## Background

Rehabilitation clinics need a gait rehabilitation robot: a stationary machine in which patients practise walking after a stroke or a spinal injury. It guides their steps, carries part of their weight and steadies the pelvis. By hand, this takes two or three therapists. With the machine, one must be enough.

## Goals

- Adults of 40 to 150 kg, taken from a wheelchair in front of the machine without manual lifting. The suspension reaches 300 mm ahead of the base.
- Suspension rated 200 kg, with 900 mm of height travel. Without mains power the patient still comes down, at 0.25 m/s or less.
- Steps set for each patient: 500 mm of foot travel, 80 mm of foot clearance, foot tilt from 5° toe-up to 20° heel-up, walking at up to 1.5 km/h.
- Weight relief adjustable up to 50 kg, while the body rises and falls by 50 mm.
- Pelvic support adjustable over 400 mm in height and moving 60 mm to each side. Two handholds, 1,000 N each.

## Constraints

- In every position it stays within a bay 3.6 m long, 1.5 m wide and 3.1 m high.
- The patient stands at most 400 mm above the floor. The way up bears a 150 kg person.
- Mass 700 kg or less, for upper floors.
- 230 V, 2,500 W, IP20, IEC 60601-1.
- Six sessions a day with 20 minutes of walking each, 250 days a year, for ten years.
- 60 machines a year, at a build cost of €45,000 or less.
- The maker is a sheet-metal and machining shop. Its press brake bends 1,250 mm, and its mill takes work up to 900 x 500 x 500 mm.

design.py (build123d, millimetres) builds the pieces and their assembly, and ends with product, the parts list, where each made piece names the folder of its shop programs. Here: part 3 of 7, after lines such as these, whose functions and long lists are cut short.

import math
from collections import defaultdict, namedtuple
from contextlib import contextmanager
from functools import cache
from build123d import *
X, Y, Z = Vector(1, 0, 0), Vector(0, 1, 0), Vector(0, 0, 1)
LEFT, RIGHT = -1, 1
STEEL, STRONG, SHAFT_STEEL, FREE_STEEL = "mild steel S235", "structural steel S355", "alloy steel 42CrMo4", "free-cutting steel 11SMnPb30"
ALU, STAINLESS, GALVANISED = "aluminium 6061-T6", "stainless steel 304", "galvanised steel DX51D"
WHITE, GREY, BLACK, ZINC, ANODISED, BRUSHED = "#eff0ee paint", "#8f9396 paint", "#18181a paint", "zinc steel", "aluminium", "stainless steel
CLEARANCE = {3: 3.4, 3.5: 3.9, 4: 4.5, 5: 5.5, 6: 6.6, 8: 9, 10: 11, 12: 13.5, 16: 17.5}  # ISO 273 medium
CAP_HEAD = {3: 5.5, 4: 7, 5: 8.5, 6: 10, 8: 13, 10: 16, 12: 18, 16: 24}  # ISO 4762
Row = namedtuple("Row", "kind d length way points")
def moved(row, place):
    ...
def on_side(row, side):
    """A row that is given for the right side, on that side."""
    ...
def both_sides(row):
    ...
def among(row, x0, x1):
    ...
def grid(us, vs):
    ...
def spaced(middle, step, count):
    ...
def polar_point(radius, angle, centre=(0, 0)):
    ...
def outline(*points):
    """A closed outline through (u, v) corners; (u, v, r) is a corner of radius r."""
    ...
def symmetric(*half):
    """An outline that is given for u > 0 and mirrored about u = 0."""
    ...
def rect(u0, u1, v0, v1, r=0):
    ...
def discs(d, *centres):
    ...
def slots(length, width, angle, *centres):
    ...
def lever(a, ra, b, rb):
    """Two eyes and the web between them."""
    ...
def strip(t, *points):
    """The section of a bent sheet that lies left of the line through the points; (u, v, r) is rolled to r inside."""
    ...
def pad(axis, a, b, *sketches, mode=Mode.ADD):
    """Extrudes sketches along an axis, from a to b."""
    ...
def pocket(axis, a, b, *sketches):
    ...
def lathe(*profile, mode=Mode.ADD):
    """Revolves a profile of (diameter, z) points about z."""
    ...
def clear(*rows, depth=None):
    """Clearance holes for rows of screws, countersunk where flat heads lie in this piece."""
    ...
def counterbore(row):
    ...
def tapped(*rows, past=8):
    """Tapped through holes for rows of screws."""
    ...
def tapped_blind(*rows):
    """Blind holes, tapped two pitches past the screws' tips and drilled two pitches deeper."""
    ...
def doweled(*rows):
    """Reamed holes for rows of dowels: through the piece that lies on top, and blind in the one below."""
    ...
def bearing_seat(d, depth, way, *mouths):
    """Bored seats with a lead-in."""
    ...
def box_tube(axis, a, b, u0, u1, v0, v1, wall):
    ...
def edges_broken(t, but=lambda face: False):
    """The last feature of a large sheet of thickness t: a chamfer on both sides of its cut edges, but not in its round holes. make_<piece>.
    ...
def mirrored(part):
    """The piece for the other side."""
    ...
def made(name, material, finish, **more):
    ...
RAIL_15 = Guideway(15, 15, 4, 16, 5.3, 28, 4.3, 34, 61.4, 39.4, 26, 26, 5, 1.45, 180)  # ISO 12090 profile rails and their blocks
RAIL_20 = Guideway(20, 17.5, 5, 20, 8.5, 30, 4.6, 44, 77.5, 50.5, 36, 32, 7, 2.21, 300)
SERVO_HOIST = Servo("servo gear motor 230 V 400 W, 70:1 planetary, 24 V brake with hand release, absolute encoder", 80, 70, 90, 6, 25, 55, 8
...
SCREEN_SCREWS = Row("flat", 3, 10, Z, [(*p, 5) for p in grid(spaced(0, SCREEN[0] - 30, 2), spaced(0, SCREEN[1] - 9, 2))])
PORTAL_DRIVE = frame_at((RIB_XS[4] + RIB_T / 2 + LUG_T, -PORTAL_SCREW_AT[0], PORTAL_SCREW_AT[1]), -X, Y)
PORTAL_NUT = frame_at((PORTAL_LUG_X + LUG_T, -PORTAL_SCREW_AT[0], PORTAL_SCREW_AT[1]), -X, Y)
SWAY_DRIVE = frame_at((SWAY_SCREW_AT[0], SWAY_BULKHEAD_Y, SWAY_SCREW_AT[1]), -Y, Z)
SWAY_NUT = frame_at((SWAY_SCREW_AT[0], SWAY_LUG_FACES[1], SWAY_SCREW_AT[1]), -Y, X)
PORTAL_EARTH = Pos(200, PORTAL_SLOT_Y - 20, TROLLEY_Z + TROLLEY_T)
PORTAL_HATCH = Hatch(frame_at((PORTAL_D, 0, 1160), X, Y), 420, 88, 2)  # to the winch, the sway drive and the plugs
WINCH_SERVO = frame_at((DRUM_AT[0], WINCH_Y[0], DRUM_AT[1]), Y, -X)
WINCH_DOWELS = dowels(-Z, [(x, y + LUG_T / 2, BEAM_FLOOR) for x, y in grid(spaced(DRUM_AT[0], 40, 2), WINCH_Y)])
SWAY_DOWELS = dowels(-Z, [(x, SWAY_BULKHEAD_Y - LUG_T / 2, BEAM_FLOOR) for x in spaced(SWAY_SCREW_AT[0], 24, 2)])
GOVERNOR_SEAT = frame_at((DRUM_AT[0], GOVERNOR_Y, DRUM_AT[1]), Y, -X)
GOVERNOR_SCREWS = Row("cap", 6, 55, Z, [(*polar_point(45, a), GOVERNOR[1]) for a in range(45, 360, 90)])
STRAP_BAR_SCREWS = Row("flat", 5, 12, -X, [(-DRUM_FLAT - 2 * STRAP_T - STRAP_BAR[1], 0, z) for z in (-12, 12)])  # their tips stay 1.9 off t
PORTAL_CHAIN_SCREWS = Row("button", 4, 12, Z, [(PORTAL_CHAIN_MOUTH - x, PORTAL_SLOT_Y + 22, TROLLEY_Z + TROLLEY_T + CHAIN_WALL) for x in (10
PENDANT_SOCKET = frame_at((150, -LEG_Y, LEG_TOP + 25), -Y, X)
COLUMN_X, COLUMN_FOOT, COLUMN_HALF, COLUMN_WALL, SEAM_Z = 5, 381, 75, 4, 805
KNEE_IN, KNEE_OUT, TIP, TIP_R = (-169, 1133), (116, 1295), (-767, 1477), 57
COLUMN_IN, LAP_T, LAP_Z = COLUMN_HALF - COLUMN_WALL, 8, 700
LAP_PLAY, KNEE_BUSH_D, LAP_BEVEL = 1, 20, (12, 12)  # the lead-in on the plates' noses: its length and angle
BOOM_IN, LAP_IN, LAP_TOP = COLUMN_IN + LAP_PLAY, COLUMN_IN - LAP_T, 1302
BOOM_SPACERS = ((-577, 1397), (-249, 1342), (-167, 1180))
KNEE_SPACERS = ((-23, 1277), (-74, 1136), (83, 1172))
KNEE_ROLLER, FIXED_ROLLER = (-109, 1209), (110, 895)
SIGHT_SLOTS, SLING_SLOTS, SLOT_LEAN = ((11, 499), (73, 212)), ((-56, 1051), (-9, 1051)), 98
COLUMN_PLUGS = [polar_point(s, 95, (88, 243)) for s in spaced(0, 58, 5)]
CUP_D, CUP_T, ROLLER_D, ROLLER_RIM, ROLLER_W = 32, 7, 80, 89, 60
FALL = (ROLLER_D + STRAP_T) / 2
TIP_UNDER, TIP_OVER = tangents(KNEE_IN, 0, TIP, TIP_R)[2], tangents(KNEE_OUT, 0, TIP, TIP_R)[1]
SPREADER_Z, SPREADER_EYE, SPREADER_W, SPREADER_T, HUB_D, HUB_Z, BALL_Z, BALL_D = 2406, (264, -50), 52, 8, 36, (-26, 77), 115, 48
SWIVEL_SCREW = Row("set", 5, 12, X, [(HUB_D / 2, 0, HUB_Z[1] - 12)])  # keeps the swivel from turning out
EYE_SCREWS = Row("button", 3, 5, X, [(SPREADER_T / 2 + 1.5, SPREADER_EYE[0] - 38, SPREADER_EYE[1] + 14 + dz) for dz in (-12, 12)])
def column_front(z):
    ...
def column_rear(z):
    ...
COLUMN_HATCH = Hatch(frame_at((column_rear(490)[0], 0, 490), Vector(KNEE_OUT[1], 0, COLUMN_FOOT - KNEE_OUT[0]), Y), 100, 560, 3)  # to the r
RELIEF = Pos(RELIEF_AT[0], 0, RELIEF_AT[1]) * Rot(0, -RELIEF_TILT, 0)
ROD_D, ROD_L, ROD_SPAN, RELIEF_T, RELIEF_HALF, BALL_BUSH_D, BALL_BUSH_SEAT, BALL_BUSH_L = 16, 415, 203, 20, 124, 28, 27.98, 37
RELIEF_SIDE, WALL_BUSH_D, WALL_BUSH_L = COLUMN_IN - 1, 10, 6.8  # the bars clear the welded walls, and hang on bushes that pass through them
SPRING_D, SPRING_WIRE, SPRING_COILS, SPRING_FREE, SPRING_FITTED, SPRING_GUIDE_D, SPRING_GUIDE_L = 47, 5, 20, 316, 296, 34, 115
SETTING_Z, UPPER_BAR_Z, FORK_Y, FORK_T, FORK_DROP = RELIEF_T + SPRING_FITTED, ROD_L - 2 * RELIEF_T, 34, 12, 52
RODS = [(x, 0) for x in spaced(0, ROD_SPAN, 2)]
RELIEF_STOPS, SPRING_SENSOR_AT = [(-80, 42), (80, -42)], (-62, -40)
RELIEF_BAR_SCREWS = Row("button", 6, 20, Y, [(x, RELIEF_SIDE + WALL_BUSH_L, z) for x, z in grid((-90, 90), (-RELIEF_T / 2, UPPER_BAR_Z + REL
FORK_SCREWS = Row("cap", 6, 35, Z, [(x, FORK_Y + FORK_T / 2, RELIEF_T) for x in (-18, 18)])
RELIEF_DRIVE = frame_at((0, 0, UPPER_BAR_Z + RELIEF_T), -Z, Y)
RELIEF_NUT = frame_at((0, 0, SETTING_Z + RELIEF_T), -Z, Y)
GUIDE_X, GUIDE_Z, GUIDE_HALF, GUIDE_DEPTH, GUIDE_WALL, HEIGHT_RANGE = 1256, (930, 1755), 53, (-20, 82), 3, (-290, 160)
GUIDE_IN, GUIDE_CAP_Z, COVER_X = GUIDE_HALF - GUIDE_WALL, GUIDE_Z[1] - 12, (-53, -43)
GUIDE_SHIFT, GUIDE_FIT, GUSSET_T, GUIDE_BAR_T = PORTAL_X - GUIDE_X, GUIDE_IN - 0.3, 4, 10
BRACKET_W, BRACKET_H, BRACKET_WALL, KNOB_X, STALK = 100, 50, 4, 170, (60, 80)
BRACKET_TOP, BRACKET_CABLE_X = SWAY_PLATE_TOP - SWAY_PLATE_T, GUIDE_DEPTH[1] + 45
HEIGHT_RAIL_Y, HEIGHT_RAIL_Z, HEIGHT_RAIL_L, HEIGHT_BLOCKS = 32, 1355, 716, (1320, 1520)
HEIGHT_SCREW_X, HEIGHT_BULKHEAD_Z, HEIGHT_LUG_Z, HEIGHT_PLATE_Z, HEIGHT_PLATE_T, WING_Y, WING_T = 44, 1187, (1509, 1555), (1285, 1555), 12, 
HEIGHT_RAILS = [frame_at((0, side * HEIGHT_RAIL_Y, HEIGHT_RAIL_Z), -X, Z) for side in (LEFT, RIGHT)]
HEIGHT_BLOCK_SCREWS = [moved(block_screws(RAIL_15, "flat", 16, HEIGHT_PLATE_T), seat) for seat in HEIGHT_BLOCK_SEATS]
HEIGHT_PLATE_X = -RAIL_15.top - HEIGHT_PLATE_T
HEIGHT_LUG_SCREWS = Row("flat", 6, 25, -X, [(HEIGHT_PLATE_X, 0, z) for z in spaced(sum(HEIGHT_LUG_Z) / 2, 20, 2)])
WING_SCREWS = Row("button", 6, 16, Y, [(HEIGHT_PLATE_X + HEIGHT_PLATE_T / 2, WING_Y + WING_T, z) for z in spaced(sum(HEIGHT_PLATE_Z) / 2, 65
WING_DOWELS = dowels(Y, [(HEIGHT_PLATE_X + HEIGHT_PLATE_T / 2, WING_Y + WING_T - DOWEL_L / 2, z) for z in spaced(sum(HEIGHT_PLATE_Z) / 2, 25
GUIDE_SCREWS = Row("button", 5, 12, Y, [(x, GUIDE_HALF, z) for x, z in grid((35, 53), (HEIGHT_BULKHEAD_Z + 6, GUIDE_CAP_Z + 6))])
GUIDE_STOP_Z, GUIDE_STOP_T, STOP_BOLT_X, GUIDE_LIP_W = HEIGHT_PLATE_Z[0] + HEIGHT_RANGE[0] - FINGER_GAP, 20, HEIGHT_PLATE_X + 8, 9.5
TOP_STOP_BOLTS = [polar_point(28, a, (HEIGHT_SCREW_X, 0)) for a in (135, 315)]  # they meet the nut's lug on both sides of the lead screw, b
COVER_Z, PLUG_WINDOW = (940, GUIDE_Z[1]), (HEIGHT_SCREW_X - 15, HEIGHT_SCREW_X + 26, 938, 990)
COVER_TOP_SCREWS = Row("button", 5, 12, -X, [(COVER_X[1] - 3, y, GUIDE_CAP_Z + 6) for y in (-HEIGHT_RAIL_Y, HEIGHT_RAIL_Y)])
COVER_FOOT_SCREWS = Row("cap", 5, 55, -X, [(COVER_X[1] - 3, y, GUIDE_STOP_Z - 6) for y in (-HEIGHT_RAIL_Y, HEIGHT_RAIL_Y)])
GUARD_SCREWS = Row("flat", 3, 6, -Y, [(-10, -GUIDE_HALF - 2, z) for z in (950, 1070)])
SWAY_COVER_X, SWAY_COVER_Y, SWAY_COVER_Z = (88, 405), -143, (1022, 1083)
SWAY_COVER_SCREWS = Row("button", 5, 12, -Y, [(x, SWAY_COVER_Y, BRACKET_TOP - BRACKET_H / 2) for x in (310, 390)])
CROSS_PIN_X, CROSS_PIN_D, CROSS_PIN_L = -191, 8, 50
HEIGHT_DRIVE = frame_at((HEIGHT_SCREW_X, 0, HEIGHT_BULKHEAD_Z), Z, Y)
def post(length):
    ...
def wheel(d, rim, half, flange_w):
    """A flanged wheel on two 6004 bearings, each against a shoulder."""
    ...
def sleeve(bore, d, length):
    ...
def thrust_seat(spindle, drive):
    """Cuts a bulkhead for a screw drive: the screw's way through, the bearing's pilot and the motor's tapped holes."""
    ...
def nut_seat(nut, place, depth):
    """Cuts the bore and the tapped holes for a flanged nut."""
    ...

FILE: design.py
def pin(length, clipped=False):
    """A headed pin that is pressed into a reamed hole; a clipped one has its groove beyond this length."""
    (head_d, head_t), (groove_d, groove_w), end = PIN_HEAD, CLIP_GROOVE, length + PIN_TIP * clipped
    neck = [(PIN_D, -length), (groove_d, -length), (groove_d, -length - groove_w), (PIN_D, -length - groove_w)] * clipped
    with BuildPart() as part:
        lathe((0, head_t), (head_d, head_t), (head_d, 0), (PIN_D, 0), *neck, (PIN_D, 0.6 - end), (PIN_D - 1.2, -end), (0, -end))
    return part.part


EYE_W = EYE_L + BUSH_FLANGE_T + 0.1  # an eye with the flange of its bush, and end play
LINK_GRIP, CHEEK_GRIP, TOE_GRIP = LINK_T + EYE_W, CHEEK_T + EYE_W, COUPLER_OUT - EAR_Y + 0.1


@made("Link pin", SHAFT_STEEL, "bright steel")
def make_link_pin():
    return pin(LINK_GRIP, clipped=True)


@made("Cheek pin", SHAFT_STEEL, "bright steel")
def make_cheek_pin():
    return pin(CHEEK_GRIP, clipped=True)


@made("Toe pin", SHAFT_STEEL, "bright steel")
def make_toe_pin():
    return pin(TOE_GRIP, clipped=True)


@made("Horn pin", SHAFT_STEEL, "bright steel")
def make_horn_pin():
    return pin(PUSH_ROD_Y + EYE_L - EAR_Y)


@made("Arm pin", SHAFT_STEEL, "bright steel")
def make_arm_pin():  # in the crank's arms
    return pin(ARM_T + BUSH_FLANGE_T + EYE_L)


@made("Slider pin", SHAFT_STEEL, "bright steel")
def make_slider_pin():
    return pin(SLIDER_OUT - SLIDER_HALF + 9)


CRANK_GRIP = 2 * (SLIDER_HALF + EYE_W)


@made("Crank pin", SHAFT_STEEL, "bright steel")
def make_crank_pin():  # also in the rocker's arms
    return pin(CRANK_GRIP, clipped=True)


def boss(bore, d, length):
    """A ring that is welded to a plate, and is reamed together with it."""
    with BuildPart() as part:
        lathe((bore, 0), (d, 0), (d, length - 0.4), (d - 0.8, length), (bore + 1.6, length), (bore, length - 0.8))
    return part.part


@made("Pin boss", STRONG, ZINC)
def make_pin_boss():  # lengthens the seat of the horn's pin, up to the push rod
    return boss(PIN_HOLE, BOSS_D, CRANK_ARM_OUT - EAR_OUT)


@made("Toe boss", STRONG, WHITE)
def make_toe_boss():
    return boss(BUSH_D, BOSS_D, CHEEK_Y - TOE_BOSS_Y)


@made("Slider", ALU, ANODISED)
def make_slider():
    """Carries a ball nut, and each rod in a fork. The pins stand over the middle of the rail block, so the rods don't pitch it. Origin on their axis."""
    (face, tips, back), sole = SLIDER_X, FLOOR_TOP + RAIL_15.top - SCREW_Z
    with BuildPart() as part:
        pad("x", face, back, rect(-SLIDER_HALF, SLIDER_HALF, sole, SLIDER_HALF))
        pad("x", tips, back, rect(-SLIDER_OUT, SLIDER_OUT, sole, SLIDER_HALF))
        pocket("x", tips, ROD_EYE_R + 2, *[rect(*sorted((s * SLIDER_HALF, s * (SLIDER_HALF + FORK_GAP))), sole, SLIDER_HALF) for s in (LEFT, RIGHT)])
        nut_seat(SLIDER_SCREW.nut, NUT_IN_SLIDER, back - face)
        for s in (LEFT, RIGHT):
            bearing_seat(PIN_HOLE, SLIDER_OUT, s * Y, (0, s * SLIDER_OUT, 0))
        pocket("z", 0, SLIDER_HALF, discs(SLIDER_PIN_SCREWS.d, *[p[:2] for p in SLIDER_PIN_SCREWS.points]))
        pocket("z", SLIDER_SCREWS.points[0].Z, SLIDER_HALF, discs(CAP_HEAD[SLIDER_SCREWS.d] + 1, *[(p.X, p.Y) for p in SLIDER_SCREWS.points]))
        clear(SLIDER_SCREWS)
    return part.part


@made("Slider stop", ALU, ANODISED)
def make_slider_stop():  # its long heel behind the screws keeps it from tipping
    with BuildPart() as stop:
        pad("z", FLOOR_TOP, FLOOR_TOP + SLIDER_STOP_H, rect(SLIDER_STOP_X - SLIDER_STOP_L, SLIDER_STOP_X, -15, 15, 3))
        counterbore(SLIDER_STOP_SCREWS)
        tapped_blind(Row("cap", 5, 8, X, [(SLIDER_STOP_X, 0, SLIDER_BUFFER_Z)]))
    return stop.part

@made("Chain arm", STEEL, ZINC)
def make_chain_arm():  # tows the energy chain, and its slots take the cables' ties
    x, z = BULKHEAD_X[0] - 8, FOOT_CHAIN_Z[1]
    with BuildPart() as arm:
        pad("y", 0, CHAIN_ARM_T, outline((x, 78, 8), (x + 50, 78, 20), (CHAIN_MOUTH + CHAIN_END_L, z - 13, 4), (CHAIN_MOUTH + CHAIN_END_L, z + 13, 4), (x + 200, z + 13, 20), (x, 140, 8)))
        pocket("y", 0, CHAIN_ARM_T, slots(10, 4, 0, *grid(spaced(950, 70, 3), (z - 7, z + 5))))
        clear(moved(CHAIN_ARM_SCREWS, Pos(0, -CHEEK_OUT, 0)))
        tapped(moved(FOOT_CHAIN_SCREWS, Pos(0, -CHEEK_OUT, 0)))
    return arm.part


ANCHOR_OUT, CLAMP_X = BELT_Y - TRACK_Y + 26, spaced(ANCHOR_X, 2 * TOOTH_PLATE[0], 2)


@made("Belt anchor", STEEL, ZINC)
def make_belt_anchor():
    with BuildPart() as anchor:
        pad("x", *CLAMP_X, strip(4, (ANCHOR_OUT, BELT_INSIDE - TOOTH_PLATE[2]), (CHEEK_OUT, BELT_INSIDE - TOOTH_PLATE[2]), (CHEEK_OUT, BELT_Z - 14)))
        clear(ANCHOR_SCREWS)
        tapped(CLAMP_SCREWS)
    return anchor.part


@made("Belt clamp", ALU, ANODISED)
def make_belt_clamp():  # bears on the belt's back, and keeps eight teeth of each end in a toothed plate
    y = BELT_Y - TRACK_Y
    with BuildPart() as clamp:
        pad("z", BELT_INSIDE, BELT_INSIDE + CLAMP_T, rect(*CLAMP_X, *spaced(y, TOOTH_PLATE[1], 2)))
        pocket("z", BELT_INSIDE, BELT_INSIDE + BELT_BACK - 0.2, rect(*CLAMP_X, *spaced(y, BELT_W + 1, 2)))
        clear(CLAMP_SCREWS)
    return clamp.part


@made("Tail stay", STRONG, WHITE)
def make_tail_stay():  # 1500 N on the cover's end presses its rear bosses with 1.5 kN, and gives 2.7 kN on the rear dowel
    (front, heel, tip), low = STAY_X, STAY_FOOT_Z[0]
    with BuildPart() as stay:
        pad("y", STAY_OUT - STAY_T, STAY_OUT, outline((front, low, 6), (heel, low, 6), (heel, 236, 12), (tip, 280, 10), (tip, STAY_TOP, 2), (front, STAY_TOP, 2)))
        pocket("y", 0, STAY_OUT, rect(525, 635, 238, 280, 12))
        clear(STAY_SCREWS)
        doweled(STAY_DOWELS)
    return stay.part


@made("Stay shim", STEEL, ZINC)
def make_stay_shim():  # sets the stay into the slot
    with BuildPart() as shim:
        pad("y", STAY_OUT, CHEEK_Y, rect(*STAY_X[:2], *STAY_FOOT_Z, 6))
        pocket("y", STAY_OUT, CHEEK_Y, discs(CLEARANCE[STAY_SCREWS.d], *[p[::2] for p in STAY_SCREWS.points]), discs(CLEARANCE[DOWEL_D], *[p[::2] for p in STAY_DOWELS.points]))
    return shim.part


@made("Stay boss", STEEL, WHITE)
def make_stay_boss():  # welded on a stay's top edge, and the tail cover lies on it
    d, length = STAY_BOSS
    with BuildPart() as part:
        lathe((0, 0), (d, 0), (d, length - 1), (d - 2, length), (0, length))
        tapped_blind(TAIL_SCREWS._replace(points=[(0, 0, length + DECK_T)]))
    return part.part


# ================================================================ FOOTPLATE


@made("Tail cover", STRONG, WHITE)
@edges_broken(DECK_T, but=lambda face: face.center().X > TAIL_X[1] - 2 * DECK_T and abs(face.center().Y) > TRACK_HALF)  # the ends of the lip lie between the walls
def make_tail_cover():  # a lip carries a step on its rear edge into the walls
    (front, rear), (low, top), y = TAIL_X, TAIL_Z, TAIL_Y
    with BuildPart() as cover:
        pad("x", front + 8, rear - 2.5 * DECK_T, strip(DECK_T, (y, low), (y, top), (-y, top), (-y, low)))
        pad("y", 1 - TRACK_HALF, TRACK_HALF - 1, strip(DECK_T, (front + 20, top), (front, top), TAIL_NOSE))
        pad("y", 2 * DECK_T - y, y - 2 * DECK_T, strip(DECK_T, (rear, top - TAIL_LIP), (rear, top), (rear - 20, top)))
        clear(*both_sides(TAIL_SCREWS))
    return cover.part


@made("Tail rib", STEEL, WHITE)
def make_tail_rib():  # stitch-welded under the tail cover, and carries a step on it to the walls
    width, height, wall = TAIL_RIB
    with BuildPart() as rib:
        box_tube("y", 2 * DECK_T - TAIL_Y, TAIL_Y - 2 * DECK_T, -width / 2, width / 2, -height, 0, wall)
    return rib.part


@made("Toe cheek", STRONG, WHITE)
@edges_broken(LINK_T)
def make_toe_cheek():  # the heads of its pins pass 3.5 inside the tread's skirt
    (x, z), (end, top) = TOE_JOINT, (c + 16 for c in LINK_TOPS[1])
    with BuildPart() as cheek:
        pad("y", CHEEK_Y, COUPLER_OUT, outline((TOE_X, PLATE_Z + 2, 4), (TOE_X, 300, 10), (-116, 266, 15), (end, 266, 15), (end, top, 15), (x + EAR_R, 338, 4),
                                               (x + EAR_R, z + EAR_R, EAR_R - 1), (x - EAR_R, z + EAR_R, EAR_R - 1), (x - EAR_R, PLATE_Z + 2, 3)))
        pocket("y", CHEEK_Y, COUPLER_OUT, discs(BUSH_D, TOE_JOINT), discs(PIN_HOLE, *LINK_TOPS))
        clear(TOE_BAR_SCREWS)
    return cheek.part


def toe_bar(x, screws):
    top = PLATE_Z - PLATE_T
    with BuildPart() as bar:
        pad("y", -CHEEK_Y, CHEEK_Y, rect(x - TOE_BAR_W / 2, x + TOE_BAR_W / 2, top - TOE_BAR_H, top, 4))
        tapped_blind(*both_sides(among(TOE_BAR_SCREWS, x, x)))
        tapped(screws, past=TOE_BAR_H)
    return bar.part


@made("Front toe bar", ALU, ANODISED)
def make_front_toe_bar():
    return toe_bar(TOE_BARS[0], TOE_FRONT_SCREWS)


@made("Rear toe bar", ALU, ANODISED)
def make_rear_toe_bar():
    return toe_bar(TOE_BARS[1], TOE_TOP_SCREWS)


@made("Toe plate", STAINLESS, "#77787a steel")
def make_toe_plate():
    y = CHEEK_Y - 0.5
    with BuildPart() as plate:
        pad("y", -y, y, strip(PLATE_T, (-3, PLATE_Z), (TOE_X, PLATE_Z), (TOE_X, PLATE_Z - 34)))
        pocket("z", PLATE_Z - PLATE_T, PLATE_Z, rect(-50, 10, TONGUE_Y, y + 10, 3), rect(-50, 10, -y - 10, -TONGUE_Y, 3))  # room for the heel's ears
        clear(TOE_TOP_SCREWS, TOE_FRONT_SCREWS)
    return plate.part


def amplifier_standoffs():
    return [(AMPLIFIER_AT[0] + dx, AMPLIFIER_AT[1] + dy) for dx, dy in grid(spaced(0, AMPLIFIER_HOLES[0], 2), spaced(0, AMPLIFIER_HOLES[1], 2))]


@made("Heel channel", STRONG, ZINC)
def make_heel_channel():
    low, top = CHANNEL_Z
    with BuildPart() as channel:
        pad("x", TREAD_X, HEEL_X - 12, strip(CHANNEL_T, (-EAR_Y, top), (-EAR_Y, low), (EAR_Y, low), (EAR_Y, top)))
        clear(CELL_SCREWS)
        pocket("z", low, top, discs(3, *amplifier_standoffs()), discs(GROMMET_D, HEEL_CABLE_AT))  # M3, and the cable's way
    return channel.part


@made("Heel ear", STRONG, ZINC)
@edges_broken(ARM_T)
def make_heel_ear():  # the heel's side beam, as deep as the moment asks: heel strike (1766 N, 420 N m) leaves its welds to the channel under 40 MPa
    (low, top), (x, z), sole = CHANNEL_Z, TOE_JOINT, HORN_PIN[1] - EYE_R
    with BuildPart() as ear:
        pad("y", 0, ARM_T, lever(TOE_JOINT, EAR_R, HORN_PIN, EYE_R),
            outline(TOE_JOINT, HORN_PIN, (HORN_PIN[0], sole), (30, sole, 150), (190, low, 150), (EAR_END, low, 3), (EAR_END, low + 10, 5), (EAR_END - 60, top, 40), (x + EAR_R, top, 8), (x + EAR_R, z)))
        pocket("y", 0, ARM_T, discs(PIN_HOLE, TOE_JOINT, HORN_PIN))
    return ear.part


@made("Tread", STAINLESS, "#77787a steel")
@edges_broken(PLATE_T)
def make_tread():
    with BuildPart() as tread:
        pad("x", TREAD_X, HEEL_X, strip(PLATE_T, (PLATE_HALF, PLATE_Z - 40), (PLATE_HALF, PLATE_Z), (-PLATE_HALF, PLATE_Z), (-PLATE_HALF, PLATE_Z - 40)))
        pad("z", PLATE_Z - PLATE_T, PLATE_Z, rect(3, TREAD_X + 12, -TONGUE_Y, TONGUE_Y, 3))
        pocket("z", PLATE_Z - PLATE_T, PLATE_Z, slots(HEEL_SLOT[1] - HEEL_SLOT[0], CLEARANCE[6], 0, *[(sum(HEEL_SLOT) / 2, s * HEEL_SLOT_Y) for s in (LEFT, RIGHT)]))
        clear(TREAD_SCREWS)
        tapped(*both_sides(BINDING_SCREWS))
    return tread.part


@made("Cell washer", STAINLESS, BRUSHED)
def make_cell_washer():  # keeps the tread off the channel's edges
    with BuildPart() as washer:
        pad("z", 0, PLATE_Z - PLATE_T - CHANNEL_Z[0] - CHANNEL_T - CELL_H, discs(22))
        pocket("z", 0, 5, discs(CLEARANCE[5]))
    return washer.part


@made("Binding bracket", STAINLESS, BLACK)
def make_binding_bracket():
    with BuildPart() as bracket:
        pad("x", BINDING_X - 60, BINDING_X + 60, strip(PLATE_T, (BINDING_Y - PLATE_T, PLATE_Z + 46), (BINDING_Y - PLATE_T, PLATE_Z), (BINDING_Y + 26, PLATE_Z)))
        pad("y", 0, PLATE_HALF, outline((BINDING_X - 60, PLATE_Z), (BINDING_X + 60, PLATE_Z), (BINDING_X + 60, PLATE_Z + 46, 22), (BINDING_X - 60, PLATE_Z + 46, 22)), mode=Mode.INTERSECT)
        clear(BINDING_SCREWS)
        tapped(STRAP_SCREWS)
    return bracket.part


@made("Heel stop", STAINLESS, BLACK)
def make_heel_stop():
    with BuildPart() as stop:
        pad("y", -40, 40, strip(PLATE_T, (HEEL_STOP_X, PLATE_Z + 50), (HEEL_STOP_X, PLATE_Z), (HEEL_PINS[1][0] + 10, PLATE_Z)))
        pad("x", HEEL_STOP_X, HEEL_X, symmetric((40, PLATE_Z), (40, PLATE_Z + 50, 20)), mode=Mode.INTERSECT)
        pocket("z", PLATE_Z, PLATE_Z + PLATE_T, discs(CLEARANCE[6], HEEL_LEVER_AT), discs(DOWEL_D + 0.2, *HEEL_PINS))
    return stop.part


@made("Nut strip", STEEL, ZINC)
def make_nut_strip():
    with BuildPart() as nuts:
        pad("z", PLATE_Z + PLATE_T - DOWEL_L, PLATE_Z - PLATE_T, rect(HEEL_PINS[0][0] - 9, HEEL_PINS[1][0] + 9, -HEEL_SLOT_Y - 10, HEEL_SLOT_Y + 10, 4))
        pocket("z", 0, PLATE_Z, discs(6, HEEL_LEVER_AT), discs(DOWEL_HOLE, *HEEL_PINS))  # M6 for the lever
    return nuts.part


# ================================================================ PORTAL

INSIDE_X = (FRAME_T, PORTAL_D - FRAME_T)
PORTAL_OUTLINE = (*HAUNCH, (LEG_IN, LEG_Z), *LEG_FOOT, *SHOULDER[1:])


@made("Portal front", STEEL, WHITE)
@edges_broken(FRAME_T)
def make_portal_front():
    with BuildPart() as front:
        pad("x", 0, FRAME_T, symmetric(*[(*p, 3) for p in PORTAL_OUTLINE]))
        pocket("x", 0, FRAME_T, discs(22.3, *[(side * STOP_BUTTON[0], STOP_BUTTON[1]) for side in (LEFT, RIGHT)]), discs(19.2, *[(side * RESET_BUTTON[0], RESET_BUTTON[1]) for side in (LEFT, RIGHT)]))
        pocket("x", 0, FRAME_T, discs(PLUG_D, *PORTAL_PLUGS))
    return front.part


def open_hatch(hatch):
    extrude(hatch.frame * rect(*spaced(0, hatch.width, 2), *spaced(0, hatch.height, 2), 12), 2 * FRAME_T, both=True, mode=Mode.SUBTRACT)
    tapped(moved(hatch_screws(hatch), hatch.frame))


def hatch_cover(hatch):
    with BuildPart() as cover:
        pad("z", 0, SHEET, rect(*spaced(0, hatch.width + 32, 2), *spaced(0, hatch.height + 16, 2), 8))
        clear(hatch_screws(hatch))
    return cover.part


@made("Portal hatch", STEEL, WHITE)
@edges_broken(SHEET)
def make_portal_hatch():
    return hatch_cover(PORTAL_HATCH)


@made("Column hatch", STEEL, WHITE)
@edges_broken(SHEET)
def make_column_hatch():
    return hatch_cover(COLUMN_HATCH)


@made("Portal back", STEEL, WHITE)
@edges_broken(FRAME_T)
def make_portal_back():
    with BuildPart() as back:
        pad("y", -LEG_Y, LEG_Y, strip(FRAME_T, (leg_rear(LEG_Z + 1), LEG_Z + 1), (PORTAL_D, LEG_TOP - 10), (PORTAL_D, PORTAL_TOP)))
        pad("x", 0, 2 * PORTAL_D, symmetric(*PORTAL_OUTLINE), mode=Mode.INTERSECT)
        open_hatch(PORTAL_HATCH)
        pocket("x", PORTAL_D - FRAME_T, PORTAL_D, discs(12, RELEASE_AT))  # M12 x 1
    return back.part


def inside_back(z):
    return leg_rear(z) - FRAME_T / math.cos(math.radians(LEG_RAKE)) - 0.05, z


@made("Leg blade", STRONG, WHITE)
def make_leg_blade():
    sole = TROLLEY_Z + TROLLEY_T
    with BuildPart() as blade:
        pad("y", -BLADE_T / 2, BLADE_T / 2, outline((FRAME_T, sole), (CABLE_NOTCH[0], sole), (CABLE_NOTCH[0], 385, 10), (CABLE_NOTCH[1], 385, 10), (CABLE_NOTCH[1], sole), inside_back(sole),
                                                    inside_back(BLADE_TOP), (FRAME_T, BLADE_TOP)))
    return blade.part


@made("Leg wall", STRONG, WHITE)
@edges_broken(FRAME_T)
def make_leg_wall():  # butt-welded on the blade and dressed flush
    with BuildPart() as wall:
        pad("y", -FRAME_T / 2, FRAME_T / 2, outline((FRAME_T, BLADE_TOP), inside_back(BLADE_TOP), inside_back(LEG_TOP - 10), (inside_back(LEG_TOP)[0], LEG_TOP), (FRAME_T, LEG_TOP)))
    return wall.part


@made("Cable shield", STEEL, WHITE)
def make_cable_shield():
    with BuildPart() as shield:
        pad("y", 0, SHEET, rect(CABLE_NOTCH[0] - 12, CABLE_NOTCH[1] + 12, *SHIELD_Z, 5))
    return shield.part


@made("Trolley", STRONG, WHITE)
def make_trolley():
    wing, x = PORTAL_SCREW_AT[0] - 30, PORTAL_LUG_X + LUG_T / 2
    with BuildPart() as trolley:
        pad("z", TROLLEY_Z, TROLLEY_Z + TROLLEY_T, outline((TROLLEY_X[0], PORTAL_SLOT_Y - 32), (x - 60, PORTAL_SLOT_Y - 32, 10), (x - 20, wing, 6), (x + 20, wing, 6), (x + 60, PORTAL_SLOT_Y - 32, 10),
                                                           (TROLLEY_X[1], PORTAL_SLOT_Y - 32), (TROLLEY_X[1], PORTAL_SLOT_Y + 32), (TROLLEY_X[0], PORTAL_SLOT_Y + 32)))
        clear(*TROLLEY_SCREWS, PORTAL_LUG_SCREWS)
        tapped(earth_screw(PORTAL_EARTH), PORTAL_CHAIN_SCREWS)
    return trolley.part


@made("Leg post", STEEL, WHITE)
def make_leg_post():
    return post(LEG_Y - SHEET - LEG_IN - FRAME_T)


@made("Leg cover right", STEEL, WHITE)
@edges_broken(SHEET)
def make_leg_cover_right():
    with BuildPart() as cover:
        pad("x", FRAME_T + 0.4, 2 * PORTAL_D, strip(SHEET, *LEG_FOOT, (LEG_Y, LEG_TOP - 0.5)))
        pocket("y", 0, LEG_Y, outline(*[(inside_back(z)[0] - 0.4, z) for z in (LEG_Z - 20, LEG_TOP - 10, LEG_TOP)], (2 * PORTAL_D, LEG_TOP), (2 * PORTAL_D, LEG_Z - 20)))
        clear(LEG_SCREWS)
    return cover.part


@made("Leg cover left", STEEL, WHITE)
@edges_broken(SHEET)
def make_leg_cover_left():
    return mirrored(make_leg_cover_right.blank())


@made("Haunch", STEEL, WHITE)
def make_haunch():
    with BuildPart() as haunch:
        pad("x", *INSIDE_X, strip(FRAME_T, *HAUNCH))
    return haunch.part


@made("Shoulder", STEEL, WHITE)
@edges_broken(SHOULDER_T)
def make_shoulder():
    with BuildPart() as shoulder:
        pad("x", *INSIDE_X, strip(SHOULDER_T, *SHOULDER))
    return shoulder.part


@made("Console shoulder", STEEL, WHITE)
@edges_broken(SHOULDER_T)
def make_console_shoulder():
    with BuildPart() as console:
        add(mirrored(make_shoulder.blank()))
        extrude(CONSOLE * rect(11 - SCREEN[0] / 2, SCREEN[0] / 2 - 11, 11 - SCREEN[1] / 2, SCREEN[1] / 2 - 11, 4), 5, both=True, mode=Mode.SUBTRACT)
        tapped(moved(SCREEN_SCREWS, CONSOLE))
        extrude(PENDANT_SOCKET * discs(12), 5, both=True, mode=Mode.SUBTRACT)  # M12 x 1
    return console.part


SWAY_RAIL_SCREWS = rail_screws(RAIL_20, SWAY_RAIL_L, 60)


@made("Beam floor", STRONG, WHITE)
def make_beam_floor():
    x = SWAY_SCREW_AT[0]
    with BuildPart() as floor:
        pad("z", PORTAL_UNDER, BEAM_FLOOR, rect(*INSIDE_X, -HAUNCH[0][0], HAUNCH[0][0]))
        pocket("z", PORTAL_UNDER, BEAM_FLOOR, rect(x - 34, x + 34, *spaced(SWAY_LUG_Y, SWAY_LUG_T + 2 * SWAY_RANGE + 0.4, 2), 3), discs(GROMMET_D, BEAM_CABLE_AT))
        tapped(*[moved(SWAY_RAIL_SCREWS, rail) for rail in SWAY_RAILS])
        clear(SWAY_BULKHEAD_SCREWS, WINCH_SCREWS)
        doweled(SWAY_DOWELS, WINCH_DOWELS)
    return floor.part


@made("Ledge", STRONG, WHITE)
def make_ledge():  # takes the column's screws
    top = PORTAL_TOP - LID_T
    with BuildPart() as ledge:
        pad("z", top - LEDGE_T, top, rect(FRAME_T, FRAME_T + LEDGE_W, -HAUNCH[0][0], HAUNCH[0][0]))
        tapped(LID_SCREWS)
    return ledge.part


@made("Portal lug", ALU, ANODISED)
def make_portal_lug():
    y, z = -PORTAL_SCREW_AT[0], PORTAL_SCREW_AT[1]
    with BuildPart() as lug:
        pad("x", PORTAL_LUG_X, PORTAL_LUG_X + LUG_T, outline((y - 30, z - 28, 8), (y + 30, z - 28, 8), (y + 30, TROLLEY_Z), (y - 30, TROLLEY_Z)))
        nut_seat(NUT_20, PORTAL_NUT, LUG_T)
        tapped_blind(on_side(PORTAL_LUG_SCREWS, LEFT))
    return lug.part


def portal_plate(x):
    """A plate on a deck rib that stands in the portal screw's line."""
    y, z = -PORTAL_SCREW_AT[0], PORTAL_SCREW_AT[1]
    pad("x", x, x + LUG_T, rect(y - 34, y + 33, 162, z + 33, 5))
    pocket("x", x, x + LUG_T, discs(CLEARANCE[8], *[(-u, v) for u, v in BRACKET_HOLES]))


TAIL_PLATE_X = RIB_XS[1] - RIB_T / 2 - LUG_T


@made("Portal bulkhead", ALU, ANODISED)
def make_portal_bulkhead():
    with BuildPart() as bulkhead:
        portal_plate(RIB_XS[4] + RIB_T / 2)
        thrust_seat(PORTAL_SCREW, PORTAL_DRIVE)
    return bulkhead.part


@made("Portal tail plate", ALU, ANODISED)
def make_portal_tail_plate():
    with BuildPart() as plate:
        portal_plate(TAIL_PLATE_X)
        pocket("x", TAIL_PLATE_X, TAIL_PLATE_X + LUG_T, discs(TAIL_SEAT, (-PORTAL_SCREW_AT[0], PORTAL_SCREW_AT[1])))
    return plate.part


@made("Sway bulkhead", ALU, ANODISED)
def make_sway_bulkhead():
    x, z = SWAY_SCREW_AT
    with BuildPart() as bulkhead:
        pad("y", SWAY_BULKHEAD_Y - LUG_T, SWAY_BULKHEAD_Y, outline((x - 52, BEAM_FLOOR), (x + 52, BEAM_FLOOR), (x + 52, z + 35, 15), (x - 52, z + 35, 15)))
        thrust_seat(SWAY_SCREW, SWAY_DRIVE)
        tapped_blind(SWAY_BULKHEAD_SCREWS)
        doweled(SWAY_DOWELS)
    return bulkhead.part


@made("Sway lug", ALU, ANODISED)
def make_sway_lug():  # its slot's ends are the sway's stops; the drive's peak of 6.1 kN gives 470 N m, and its foot stays shut to 780
    (x, z), sole, step = SWAY_SCREW_AT, SWAY_PLATE_TOP, SWAY_PLATE_TOP + SWAY_FOOT_H
    with BuildPart() as lug:
        pad("x", *spaced(x, SWAY_LUG_W, 2), Pos(SWAY_LUG_Y, 0) * symmetric((SWAY_FOOT / 2, sole), (SWAY_FOOT / 2, step, 2), (SWAY_LUG_T / 2, step, 7.5), (SWAY_LUG_T / 2, z + 26, 2)))
        nut_seat(NUT_16, SWAY_NUT, SWAY_LUG_T)
        tapped_blind(SWAY_LUG_SCREWS)
        doweled(SWAY_LUG_DOWELS)
    return lug.part


def winch_stand(y):
    x, z = DRUM_AT
    pad("y", y, y + LUG_T, outline((x - 48, BEAM_FLOOR), (x + 48, BEAM_FLOOR), (x + 48, z + 46, 10), (x - 48, z + 46, 10)))
    under = lambda row: row._replace(points=[p for p in row.points if y < p[1] < y + LUG_T])
    tapped_blind(under(WINCH_SCREWS))
    doweled(under(WINCH_DOWELS))


@made("Winch motor stand", ALU, ANODISED)
def make_winch_motor_stand():
    with BuildPart() as stand:
        winch_stand(WINCH_Y[0])
        pocket("y", WINCH_Y[0], WINCH_Y[0] + LUG_T, discs(SERVO_HOIST.pilot + 0.3, DRUM_AT))
        tapped(moved(servo_screws(SERVO_HOIST), WINCH_SERVO))
    return stand.part


@made("Winch bearing stand", ALU, ANODISED)
def make_winch_bearing_stand():
    y = WINCH_Y[1]
    with BuildPart() as stand:
        winch_stand(y)
        bearing_seat(BEARING_SEAT, BEARING_W, -Y, (DRUM_AT[0], y, DRUM_AT[1]))
        pocket("y", y, y + LUG_T, discs(BEARING_D - 6, DRUM_AT))
        tapped(moved(GOVERNOR_SCREWS, GOVERNOR_SEAT))
    return stand.part


DRUM_SCREW, KEYWAY_DEPTH = Row("set", 6, 12, Y, [(0, SERVO_HOIST.shaft / 2 + 12, -12)]), 3.3


@made("Drum", "steel C45", ZINC)
def make_drum():  # keyed to DIN 6885, 8 x 7; the strap's end is clamped on the flat, which is reached through the portal's hatch
    bore = SERVO_HOIST.shaft
    half = [(bore, DRUM_HALF - 0.5), (bore + 1, DRUM_HALF), (DRUM_RIM - 1, DRUM_HALF), (DRUM_RIM, DRUM_HALF - 0.5), (DRUM_RIM, STRAP_W / 2 + 2), (DRUM_D, STRAP_W / 2 + 2)]
    with BuildPart() as drum:
        lathe(*half, *[(d, -z) for d, z in reversed(half)])
        pocket("z", -DRUM_HALF, DRUM_HALF, rect(0, bore / 2 + KEYWAY_DEPTH, -SERVO_HOIST.key / 2, SERVO_HOIST.key / 2))
        pocket("z", -STRAP_W / 2 - 2, STRAP_W / 2 + 2, rect(-DRUM_D, -DRUM_FLAT, -DRUM_D, DRUM_D))
        pocket("x", -DRUM_D, 0, discs(STRAP_BAR_SCREWS.d, *[p[1:] for p in STRAP_BAR_SCREWS.points]))
        pocket("y", 0, DRUM_D, discs(DRUM_SCREW.d, *[p[::2] for p in DRUM_SCREW.points]))
        pocket("y", -DRUM_D, DRUM_D, discs(CROSS_PIN_D, (0, STUB_PIN_Z)))
    return drum.part


@made("Strap bar", STEEL, ZINC)
def make_strap_bar():  # the dead turns leave it a fortieth of the load
    x = STRAP_BAR_SCREWS.points[0][0]
    with BuildPart() as bar:
        pad("x", x, x + STRAP_BAR[1], rect(*spaced(0, STRAP_BAR[0], 2), -STRAP_W / 2, STRAP_W / 2, 2))
        clear(STRAP_BAR_SCREWS)
    return bar.part

@made("Drum stub", "steel C45", "bright steel")
def make_drum_stub():  # carries the bearing, the lowering brake and the cam switch
    d, start, step, end = SERVO_HOIST.shaft + 0.03, WINCH_Y[0] + SERVO_HOIST.shaft_length + 1, WINCH_Y[1] + BEARING_W, GOVERNOR_Y + GOVERNOR[1] + 14
    with BuildPart() as stub:
        lathe((0, start), (d - 1.6, start), (d, start + 0.8), (d, WINCH_Y[1]), (BEARING_JOURNAL, WINCH_Y[1]), (BEARING_JOURNAL, step), (STUB_D, step + 1), (STUB_D, end - 0.8), (STUB_D - 1.6, end), (0, end))
        pocket("y", -d, d, discs(CROSS_PIN_D, (0, STUB_PIN_Z)))
        pocket("x", STUB_D / 2 - STUB_KEYSEAT, d, slots(STUB_KEY[2], STUB_KEY[0], 90, (0, STUB_KEY_Z)))
    return stub.part


# ================================================================ COLUMN AND BOOM

LAP_HOLES = (*KNEE_SPACERS, KNEE_ROLLER, FIXED_ROLLER)


@made("Column foot", STRONG, WHITE)
@edges_broken(LID_T)
def make_column_foot():  # closes the portal's beam
    with BuildPart() as foot:
        pad("z", PORTAL_TOP - LID_T, PORTAL_TOP, rect(INSIDE_X[0] + 0.5, INSIDE_X[1] - 0.5, -LID_Y, LID_Y, 3))
        pocket("z", 0, PORTAL_TOP, rect(COLUMN_X + 25, COLUMN_X + COLUMN_FOOT - 8, -COLUMN_IN, COLUMN_IN, 4))
        clear(LID_SCREWS)
    return foot.part


def column_side(*openings):
    with BuildPart() as side:
        pad("y", COLUMN_IN, COLUMN_HALF, outline(column_front(0), column_rear(0), column_rear(SEAM_Z), column_front(SEAM_Z)))
        pocket("y", COLUMN_IN, COLUMN_HALF, *openings, discs(WALL_BUSH_D + 0.2, *[(p.X, p.Z) for p in moved(RELIEF_BAR_SCREWS, RELIEF).points]))
    return side.part


@made("Column side left", STRONG, WHITE)
@edges_broken(COLUMN_WALL)
def make_column_side_left():
    return column_side(slots(52, 11, SLOT_LEAN, *SIGHT_SLOTS))


@made("Column side right", STRONG, WHITE)
@edges_broken(COLUMN_WALL)
def make_column_side_right():
    return column_side(discs(PLUG_D, *COLUMN_PLUGS))


@made("Column front", STRONG, WHITE)
@edges_broken(COLUMN_WALL)
def make_column_front():
    with BuildPart() as front:
        pad("y", -COLUMN_IN, COLUMN_IN, strip(COLUMN_WALL, column_front(SEAM_Z - 1), column_front(0)))
    return front.part


@made("Column back", STRONG, WHITE)
@edges_broken(COLUMN_WALL)
def make_column_back():
    with BuildPart() as back:
        pad("y", -COLUMN_IN, COLUMN_IN, strip(COLUMN_WALL, column_rear(1), column_rear(SEAM_Z)))
        open_hatch(COLUMN_HATCH)
    return back.part


@made("Lap plate", STRONG, WHITE)
def make_lap_plate():  # joins the boom to the column
    ahead, behind = (lambda z: (column_front(z)[0] + 14, z, 10)), (lambda z: (column_rear(z)[0] - 14, z, 10))
    with BuildPart() as lap:
        pad("y", LAP_IN, COLUMN_IN, outline(ahead(LAP_Z), behind(LAP_Z), behind(1195), (0, LAP_TOP, 20), (-48, LAP_TOP, 20), (-135, 1228, 20), (-135, 1130, 20), ahead(1060)))
        pocket("y", LAP_IN, COLUMN_IN, outline((-55, 790, 25), (55, 790, 25), (45, 1130, 25), (-20, 1130, 25), (-85, 1040, 25)), discs(CLEARANCE[10], *LAP_HOLES))
        run, drop = LAP_BEVEL[0], LAP_BEVEL[0] * math.tan(math.radians(LAP_BEVEL[1]))
        pocket("x", -200, 200, *[outline((y, LAP_TOP - run), (y, LAP_TOP), (y + way * drop, LAP_TOP)) for y, way in ((LAP_IN, 1), (COLUMN_IN, -1))])
    return lap.part


@made("Boom side", STRONG, WHITE)
@edges_broken(COLUMN_WALL)
def make_boom_side():
    with BuildPart() as side:
        pad("y", BOOM_IN, BOOM_IN + COLUMN_WALL, outline(column_front(SEAM_Z), column_rear(SEAM_Z), (*KNEE_OUT, 12), TIP_OVER, TIP_UNDER, (*KNEE_IN, 8)), discs(2 * TIP_R, TIP))
        pocket("y", BOOM_IN, BOOM_IN + COLUMN_WALL, discs(CLEARANCE[10], TIP, *BOOM_SPACERS), discs(KNEE_BUSH_D + 0.2, *LAP_HOLES), slots(68, 10, SLOT_LEAN, *SLING_SLOTS))
    return side.part


@made("Boom belly", STRONG, WHITE)
@edges_broken(COLUMN_WALL)
def make_boom_belly():
    with BuildPart() as belly:
        pad("y", -BOOM_IN, BOOM_IN, strip(COLUMN_WALL, TIP_UNDER, (*KNEE_IN, 8), column_front(SEAM_Z + 0.5)))
    return belly.part


@made("Boom back", STRONG, WHITE)
@edges_broken(COLUMN_WALL)
def make_boom_back():
    with BuildPart() as back:
        pad("y", -BOOM_IN, BOOM_IN, strip(COLUMN_WALL, column_rear(SEAM_Z + 1.5), (*KNEE_OUT, 8), TIP_OVER))
    return back.part


@made("Boom nose", "PA12", "#55585b paint")
def make_boom_nose():  # origin on the tip roller's axis
    half, inner = BOOM_IN - 0.3, TIP_R - COLUMN_WALL - 0.6
    over, under = (math.degrees(math.atan2(p[1] - TIP[1], p[0] - TIP[0])) % 360 for p in (TIP_OVER, TIP_UNDER))
    with BuildPart() as nose:
        pad("y", -half, half, discs(2 * TIP_R))
        pocket("y", -half, half, outline((0, 0), *[polar_point(2 * TIP_R, a) for a in (over + 0.5, 0, under + 45, under - 0.5)]))
        pad("y", -half, half, discs(2 * inner))
        pocket("y", -LAP_IN, LAP_IN, discs(2 * inner))
        pocket("y", -half, half, discs(BEARING_BORE + 0.4))
        pocket("z", -TIP_R, 0, rect(-FALL - 5, -FALL + 5, -STRAP_W / 2 - 3, STRAP_W / 2 + 3, 3))
    return nose.part


def spacer(half):
    """A bar between two plates, tapped M10 at both ends; also the rollers' axle."""
    end = [(BEARING_JOURNAL, half - 0.5), (BEARING_BORE - 1, half), (0, half)]
    with BuildPart() as bar:
        lathe(*end, *[(d, -z) for d, z in reversed(end)])
        tapped_blind(*[Row("cap", 10, 19, way, [way * half]) for way in (Z, -Z)])
    return bar.part


@made("Boom spacer", FREE_STEEL, ZINC)
def make_boom_spacer():
    return spacer(BOOM_IN)


@made("Knee spacer", FREE_STEEL, ZINC)
def make_knee_spacer():
    return spacer(LAP_IN)


@made("Knee bush", FREE_STEEL, ZINC)
def make_knee_bush():  # faced or shimmed at assembly, to lie flush with the boom's side
    return sleeve(CLEARANCE[10], KNEE_BUSH_D, LAP_PLAY + COLUMN_WALL)


@made("Relief axle", FREE_STEEL, ZINC)
def make_relief_axle():
    return spacer(FORK_Y)


@made("Roller", ALU, ANODISED)
def make_roller():
    return wheel(ROLLER_D, ROLLER_RIM, ROLLER_W / 2, 6)


@made("Roller sleeve", FREE_STEEL, ZINC)
def make_roller_sleeve():
    return sleeve(BEARING_BORE + 0.1, SHOULDER_D, LAP_IN - ROLLER_W / 2 - 0.1)


@made("Cup washer", "stainless steel 303", "#5d5c58 steel")
def make_cup_washer():
    with BuildPart() as cup:
        lathe((0, 0), (CUP_D, 0), (CUP_D, CUP_T - 2), (CUP_D - 4, CUP_T), (0, CUP_T))
        clear(Row("flat", 10, CUP_T, Z, [(0, 0, CUP_T)]))
    return cup.part


@made("Spreader hub", STEEL, WHITE)
def make_spreader_hub():
    low, top = HUB_Z
    with BuildPart() as hub:
        lathe((0, low), (HUB_D - 4, low), (HUB_D, low + 2), (HUB_D, top - 4), (HUB_D - 8, top), (0, top))
        tapped_blind(Row("cap", 12, 24, Z, [(0, 0, top)]))
        pocket("x", 0, HUB_D, discs(SWIVEL_SCREW.d, SWIVEL_SCREW.points[0][1:]))
    return hub.part


def spreader_eye():
    return slots(36, 22, -25, (SPREADER_EYE[0] - 2, SPREADER_EYE[1] + 1))


@made("Spreader arm", STRONG, WHITE)
def make_spreader_arm():
    with BuildPart() as arm:
        with BuildSketch(Plane.YZ.offset(-SPREADER_T / 2)):
            with BuildLine(mode=Mode.PRIVATE) as arch:
                ThreePointArc((-SPREADER_EYE[0], SPREADER_EYE[1]), (0, 0), SPREADER_EYE)
            SlotArc(arch.edge(), SPREADER_W)
        extrude(amount=SPREADER_T, dir=X)
        split(bisect_by=Plane.XZ.offset(-HUB_D / 2), keep=Keep.BOTTOM)
        pocket("x", -SPREADER_T, SPREADER_T, spreader_eye())
        tapped(EYE_SCREWS)
    return arm.part


@made("Eye plate", STAINLESS, "#8a8b88 steel")
def make_eye_plate():
    y, z = SPREADER_EYE
    with BuildPart() as plate:
        pad("x", SPREADER_T / 2, SPREADER_T / 2 + 1.5, outline((y - 48, z - 9, 3), (y + 17, z - 35, 24), (y + 36, z + 13, 24), (y - 40, z + 39, 3)))
        pocket("x", 0, SPREADER_T, spreader_eye())
        clear(EYE_SCREWS)
    return plate.part


# ---------------------------------------------------------------- relief unit


def strap_slots():
    """Both falls run along the rods within 0.1 degrees, and pass 6.7 or more from every edge."""
    return slots(STRAP_W + 22, 16, 90, (-FALL, 0), (FALL, 0))


def relief_bar(z):
    pad("z", z, z + RELIEF_T, rect(-RELIEF_HALF, RELIEF_HALF, -RELIEF_SIDE, RELIEF_SIDE, 6))
    pocket("z", z, z + RELIEF_T, discs(ROD_D - 0.03, *RODS))
    tapped_blind(*both_sides(RELIEF_BAR_SCREWS))


@made("Relief lower bar", ALU, ANODISED)
def make_relief_lower_bar():
    with BuildPart() as bar:
        relief_bar(-RELIEF_T)
        pocket("z", -RELIEF_T, 0, rect(-52, 52, -54, 54, 6), discs(8, *RELIEF_STOPS))  # M8
    return bar.part


@made("Relief upper bar", ALU, ANODISED)
def make_relief_upper_bar():
    with BuildPart() as bar:
        relief_bar(UPPER_BAR_Z)
        pocket("z", UPPER_BAR_Z, UPPER_BAR_Z + RELIEF_T, strap_slots(), discs(6, *RELIEF_STOPS))  # M6
        pocket("z", UPPER_BAR_Z, UPPER_BAR_Z + RELIEF_T, discs(24, SPRING_SENSOR_AT))  # for the sensor's plug and lead
        thrust_seat(RELIEF_SCREW, RELIEF_DRIVE)
    return bar.part


def relief_plate(z):
    pad("z", z, z + RELIEF_T, rect(-RELIEF_HALF - 2, RELIEF_HALF + 2, -56, 56, 20))
    pocket("z", z, z + RELIEF_T, discs(BALL_BUSH_SEAT, *RODS), strap_slots())


@made("Pulley plate", ALU, ANODISED)
def make_pulley_plate():
    with BuildPart() as plate:
        relief_plate(0)
        pocket("z", 0, RELIEF_T, discs(11, *RELIEF_STOPS))
        clear(*both_sides(FORK_SCREWS))
    return plate.part


@made("Setting plate", ALU, ANODISED)
def make_setting_plate():
    with BuildPart() as plate:
        relief_plate(SETTING_Z)
        nut_seat(NUT_16, RELIEF_NUT, RELIEF_T)
        pocket("z", SETTING_Z, SETTING_Z + RELIEF_T, discs(12, SPRING_SENSOR_AT))  # M12 x 1, for the distance sensor
        pocket("z", SETTING_Z, SETTING_Z + RELIEF_T, discs(10, *RELIEF_STOPS))  # M10
    return plate.part


@made("Pulley fork", ALU, ANODISED)
def make_pulley_fork():
    with BuildPart() as fork:
        pad("y", FORK_Y, FORK_Y + FORK_T, symmetric((28, 0), (28, -FORK_DROP - 20, 20)))
        pocket("y", FORK_Y, FORK_Y + FORK_T, discs(CLEARANCE[10], (0, -FORK_DROP)))
        tapped_blind(FORK_SCREWS)
    return fork.part


@made("Fork sleeve", FREE_STEEL, ZINC)
def make_fork_sleeve():
    return sleeve(BEARING_BORE + 0.1, SHOULDER_D, FORK_Y - ROLLER_W / 2 - 0.1)


def coil(d, wire, length):
    with BuildPart() as spring:
        pad("z", 0, length, discs(d))
        pocket("z", 0, length, discs(d - 2 * wire))
    return spring.part


@made("Relief spring", "spring steel", "blackened steel")
def make_relief_spring():
    return coil(SPRING_D, SPRING_WIRE, SPRING_FITTED)


@made("Spring guide", "acetal (POM)", "white plastic")
def make_spring_guide():  # sits on a ball bush of the pulley plate, and keeps the spring from buckling
    return sleeve(BALL_BUSH_D - 0.08, SPRING_GUIDE_D, SPRING_GUIDE_L)


@made("Wall bush", FREE_STEEL, WHITE)
def make_wall_bush():
    neck = WALL_BUSH_L - 1.5
    with BuildPart() as bush:
        lathe((CLEARANCE[6], 0), (WALL_BUSH_D - 0.8, 0), (WALL_BUSH_D, 0.4), (WALL_BUSH_D, neck), (14, neck), (14, WALL_BUSH_L), (CLEARANCE[6], WALL_BUSH_L))
    return bush.part


# ================================================================ PELVIC SUPPORT


@made("Sway plate", STRONG, WHITE)
def make_sway_plate():  # origin as the portal's
    front, back, half, x, tab = SWAY_RAIL_XS[0] - 28, SWAY_RAIL_XS[1] + 28, SWAY_BLOCK_Y + 30, SWAY_SCREW_AT[0], SWAY_LUG_Y - SWAY_FOOT / 2 - 2
    with BuildPart() as plate:
        pad("z", BRACKET_TOP, SWAY_PLATE_TOP, outline((front, half, 8), (front, -half, 8), (x - 55, -half, 10), (x - 30, tab, 10), (x + 30, tab, 10), (x + 55, -half, 10), (back, -half, 8), (back, half, 8)))
        clear(*SWAY_BLOCK_SCREWS, SWAY_LUG_SCREWS)
        doweled(SWAY_LUG_DOWELS)
    return plate.part


@made("Guide bracket", STRONG, WHITE)
def make_guide_bracket():
    with BuildPart() as bracket:
        box_tube("x", GUIDE_DEPTH[1], GUIDE_SHIFT + SWAY_RAIL_XS[1] + 20, -BRACKET_W / 2, BRACKET_W / 2, BRACKET_TOP - BRACKET_H, BRACKET_TOP, BRACKET_WALL)
        pocket("z", BRACKET_TOP - 5, BRACKET_TOP, discs(8, (KNOB_X, -25)))  # M8
        pocket("z", BRACKET_TOP - BRACKET_H, BRACKET_TOP - 20, discs(GROMMET_D, (BRACKET_CABLE_X, 0)))
    return bracket.part


@made("Guide gusset", STRONG, WHITE)
def make_guide_gusset():  # carries the channel's side wall on to the bracket's: the joint bears 6.7 kN m, and both handrails ask 2.2
    x, end, top = GUIDE_DEPTH[1] - 1.2, GUIDE_SHIFT + SWAY_RAIL_XS[0] + 40, BRACKET_TOP - 2 * BRACKET_WALL
    with BuildPart() as gusset:
        pad("y", 0, GUSSET_T, outline((x, GUIDE_Z[0] + 5), (x + 20, GUIDE_Z[0] + 5, 10), (end, BRACKET_TOP - BRACKET_H + 8, 10), (end, top, 6), (x, top)))
    return gusset.part


@made("Sway cover", STAINLESS, BRUSHED)
@edges_broken(SHEET)
def make_sway_cover():
    low, top = SWAY_COVER_Z
    with BuildPart() as cover:
        pad("x", *SWAY_COVER_X, strip(SHEET, (SWAY_COVER_Y, top), (SWAY_COVER_Y, low), (SWAY_COVER_Y + FLANGE_H, low)))
        clear(SWAY_COVER_SCREWS)
    return cover.part


@made("Bracket post", STEEL, WHITE)
def make_bracket_post():
    return post(-SWAY_COVER_Y - SHEET - BRACKET_W / 2)


@made("Conduit clip", STEEL, BLACK)
def make_conduit_clip():
    with BuildPart() as clip:
        pad("z", BRACKET_TOP, BRACKET_TOP + 8, rect(GUIDE_DEPTH[1] + 12, KNOB_X + 22, -BRACKET_W / 2 - 2, -5, 6))
        pocket("z", BRACKET_TOP, BRACKET_TOP + 8, discs(CLEARANCE[8], (KNOB_X, -25)))
    return clip.part


@made("Guide channel", STEEL, WHITE)
@edges_broken(GUIDE_WALL)
def make_guide_channel():
    front, back = GUIDE_DEPTH
    with BuildPart() as channel:
        pad("z", *GUIDE_Z, strip(GUIDE_WALL, (front, -GUIDE_HALF), (back, -GUIDE_HALF), (back, GUIDE_HALF), (front, GUIDE_HALF)))
        pocket("y", 0, GUIDE_HALF, rect(*PLUG_WINDOW, 5))  # for the motor's plugs
        clear(*both_sides(GUIDE_SCREWS))
        tapped(GUARD_SCREWS)
    return channel.part


GUIDE_BAR_SEAT = (-RAIL_15.width / 2, RAIL_15.width / 2 + SHOULDER_W), (GUIDE_Z[0] - SEAT_RUN_OUT, GUIDE_CAP_Z + SEAT_RUN_OUT)
HEIGHT_RAIL_SCREWS = rail_screws(RAIL_15, HEIGHT_RAIL_L, 60)._replace(length=20)


@made("Guide bar", STEEL, WHITE)
def make_guide_bar():  # origin under its rail
    half, to_middle = GUIDE_IN - HEIGHT_RAIL_Y, Pos(0, -HEIGHT_RAIL_Y, 0)
    with BuildPart() as bar:
        pad("z", GUIDE_Z[0], GUIDE_CAP_Z, rect(-RAIL_SEAT, GUIDE_BAR_T - RAIL_SEAT, -half, half))
        pocket("x", -RAIL_SEAT, 0, rect(*GUIDE_BAR_SEAT[0], *GUIDE_BAR_SEAT[1]))
        tapped(moved(HEIGHT_RAIL_SCREWS, to_middle * HEIGHT_RAILS[1]), moved(COVER_FOOT_SCREWS, to_middle))
    return bar.part


def guide_inside():
    return (GUIDE_DEPTH[1] - GUIDE_WALL - 0.5, -GUIDE_FIT, 5), (GUIDE_DEPTH[1] - GUIDE_WALL - 0.5, GUIDE_FIT, 5)


@made("Guide bulkhead", ALU, ANODISED)
def make_guide_bulkhead():
    with BuildPart() as bulkhead:
        pad("z", HEIGHT_BULKHEAD_Z, HEIGHT_BULKHEAD_Z + 12, outline((10.5, -GUIDE_FIT), *guide_inside(), (10.5, GUIDE_FIT)))
        thrust_seat(HEIGHT_SCREW, HEIGHT_DRIVE)
        tapped_blind(*both_sides(GUIDE_SCREWS))
    return bulkhead.part


@made("Guide cap", ALU, WHITE)
def make_guide_cap():
    with BuildPart() as cap:
        pad("z", GUIDE_CAP_Z, GUIDE_Z[1], outline((COVER_X[1], -GUIDE_FIT), *guide_inside(), (COVER_X[1], GUIDE_FIT)))
        pocket("z", GUIDE_CAP_Z, GUIDE_CAP_Z + TAIL_W + 1, discs(TAIL_SEAT, (HEIGHT_SCREW_X, 0)))
        pocket("z", GUIDE_CAP_Z, GUIDE_Z[1], discs(6, *TOP_STOP_BOLTS))  # M6
        tapped_blind(*both_sides(GUIDE_SCREWS), COVER_TOP_SCREWS)
    return cap.part


@made("Guide stop", ALU, BLACK)
def make_guide_stop():  # carries the lower stop bolt and the cover
    with BuildPart() as stop:
        pad("z", GUIDE_STOP_Z - GUIDE_STOP_T, GUIDE_STOP_Z, rect(COVER_X[1], -RAIL_SEAT, 2 - GUIDE_IN, GUIDE_IN - 2))
        pocket("z", GUIDE_STOP_Z - GUIDE_STOP_T, GUIDE_STOP_Z, discs(6, (STOP_BOLT_X, 0)))  # M6
        clear(COVER_FOOT_SCREWS)
    return stop.part


@made("Cable guard", STEEL, BLACK)
def make_cable_guard():
    with BuildPart() as guard:
        pad("y", -GUIDE_HALF - 2, -GUIDE_HALF, outline((-44, 885, 12), (0, 900, 12), (0, 1080, 4), (-24, 1080, 4), (-24, GUIDE_STOP_Z, 4), (-44, GUIDE_STOP_Z, 4)))
        clear(GUARD_SCREWS)
    return guard.part


@made("Guide lip", "rubber EPDM", "black rubber")
def make_guide_lip():  # wipes the carriage's plate, and with the cover's rib narrows its slot to 11
    with BuildPart() as part:
        pad("y", 0, GUIDE_WALL, rect(GUIDE_DEPTH[0] - GUIDE_LIP_W, GUIDE_DEPTH[0], GUIDE_STOP_Z, GUIDE_CAP_Z))
    return part.part


@made("Height plate", STEEL, WHITE)
def make_height_plate():
    with BuildPart() as plate:
        pad("x", HEIGHT_PLATE_X, HEIGHT_PLATE_X + HEIGHT_PLATE_T, rect(-WING_Y, WING_Y, *HEIGHT_PLATE_Z))
        clear(*HEIGHT_BLOCK_SCREWS, HEIGHT_LUG_SCREWS)
        tapped_blind(*both_sides(WING_SCREWS))
        doweled(*both_sides(WING_DOWELS))
    return plate.part
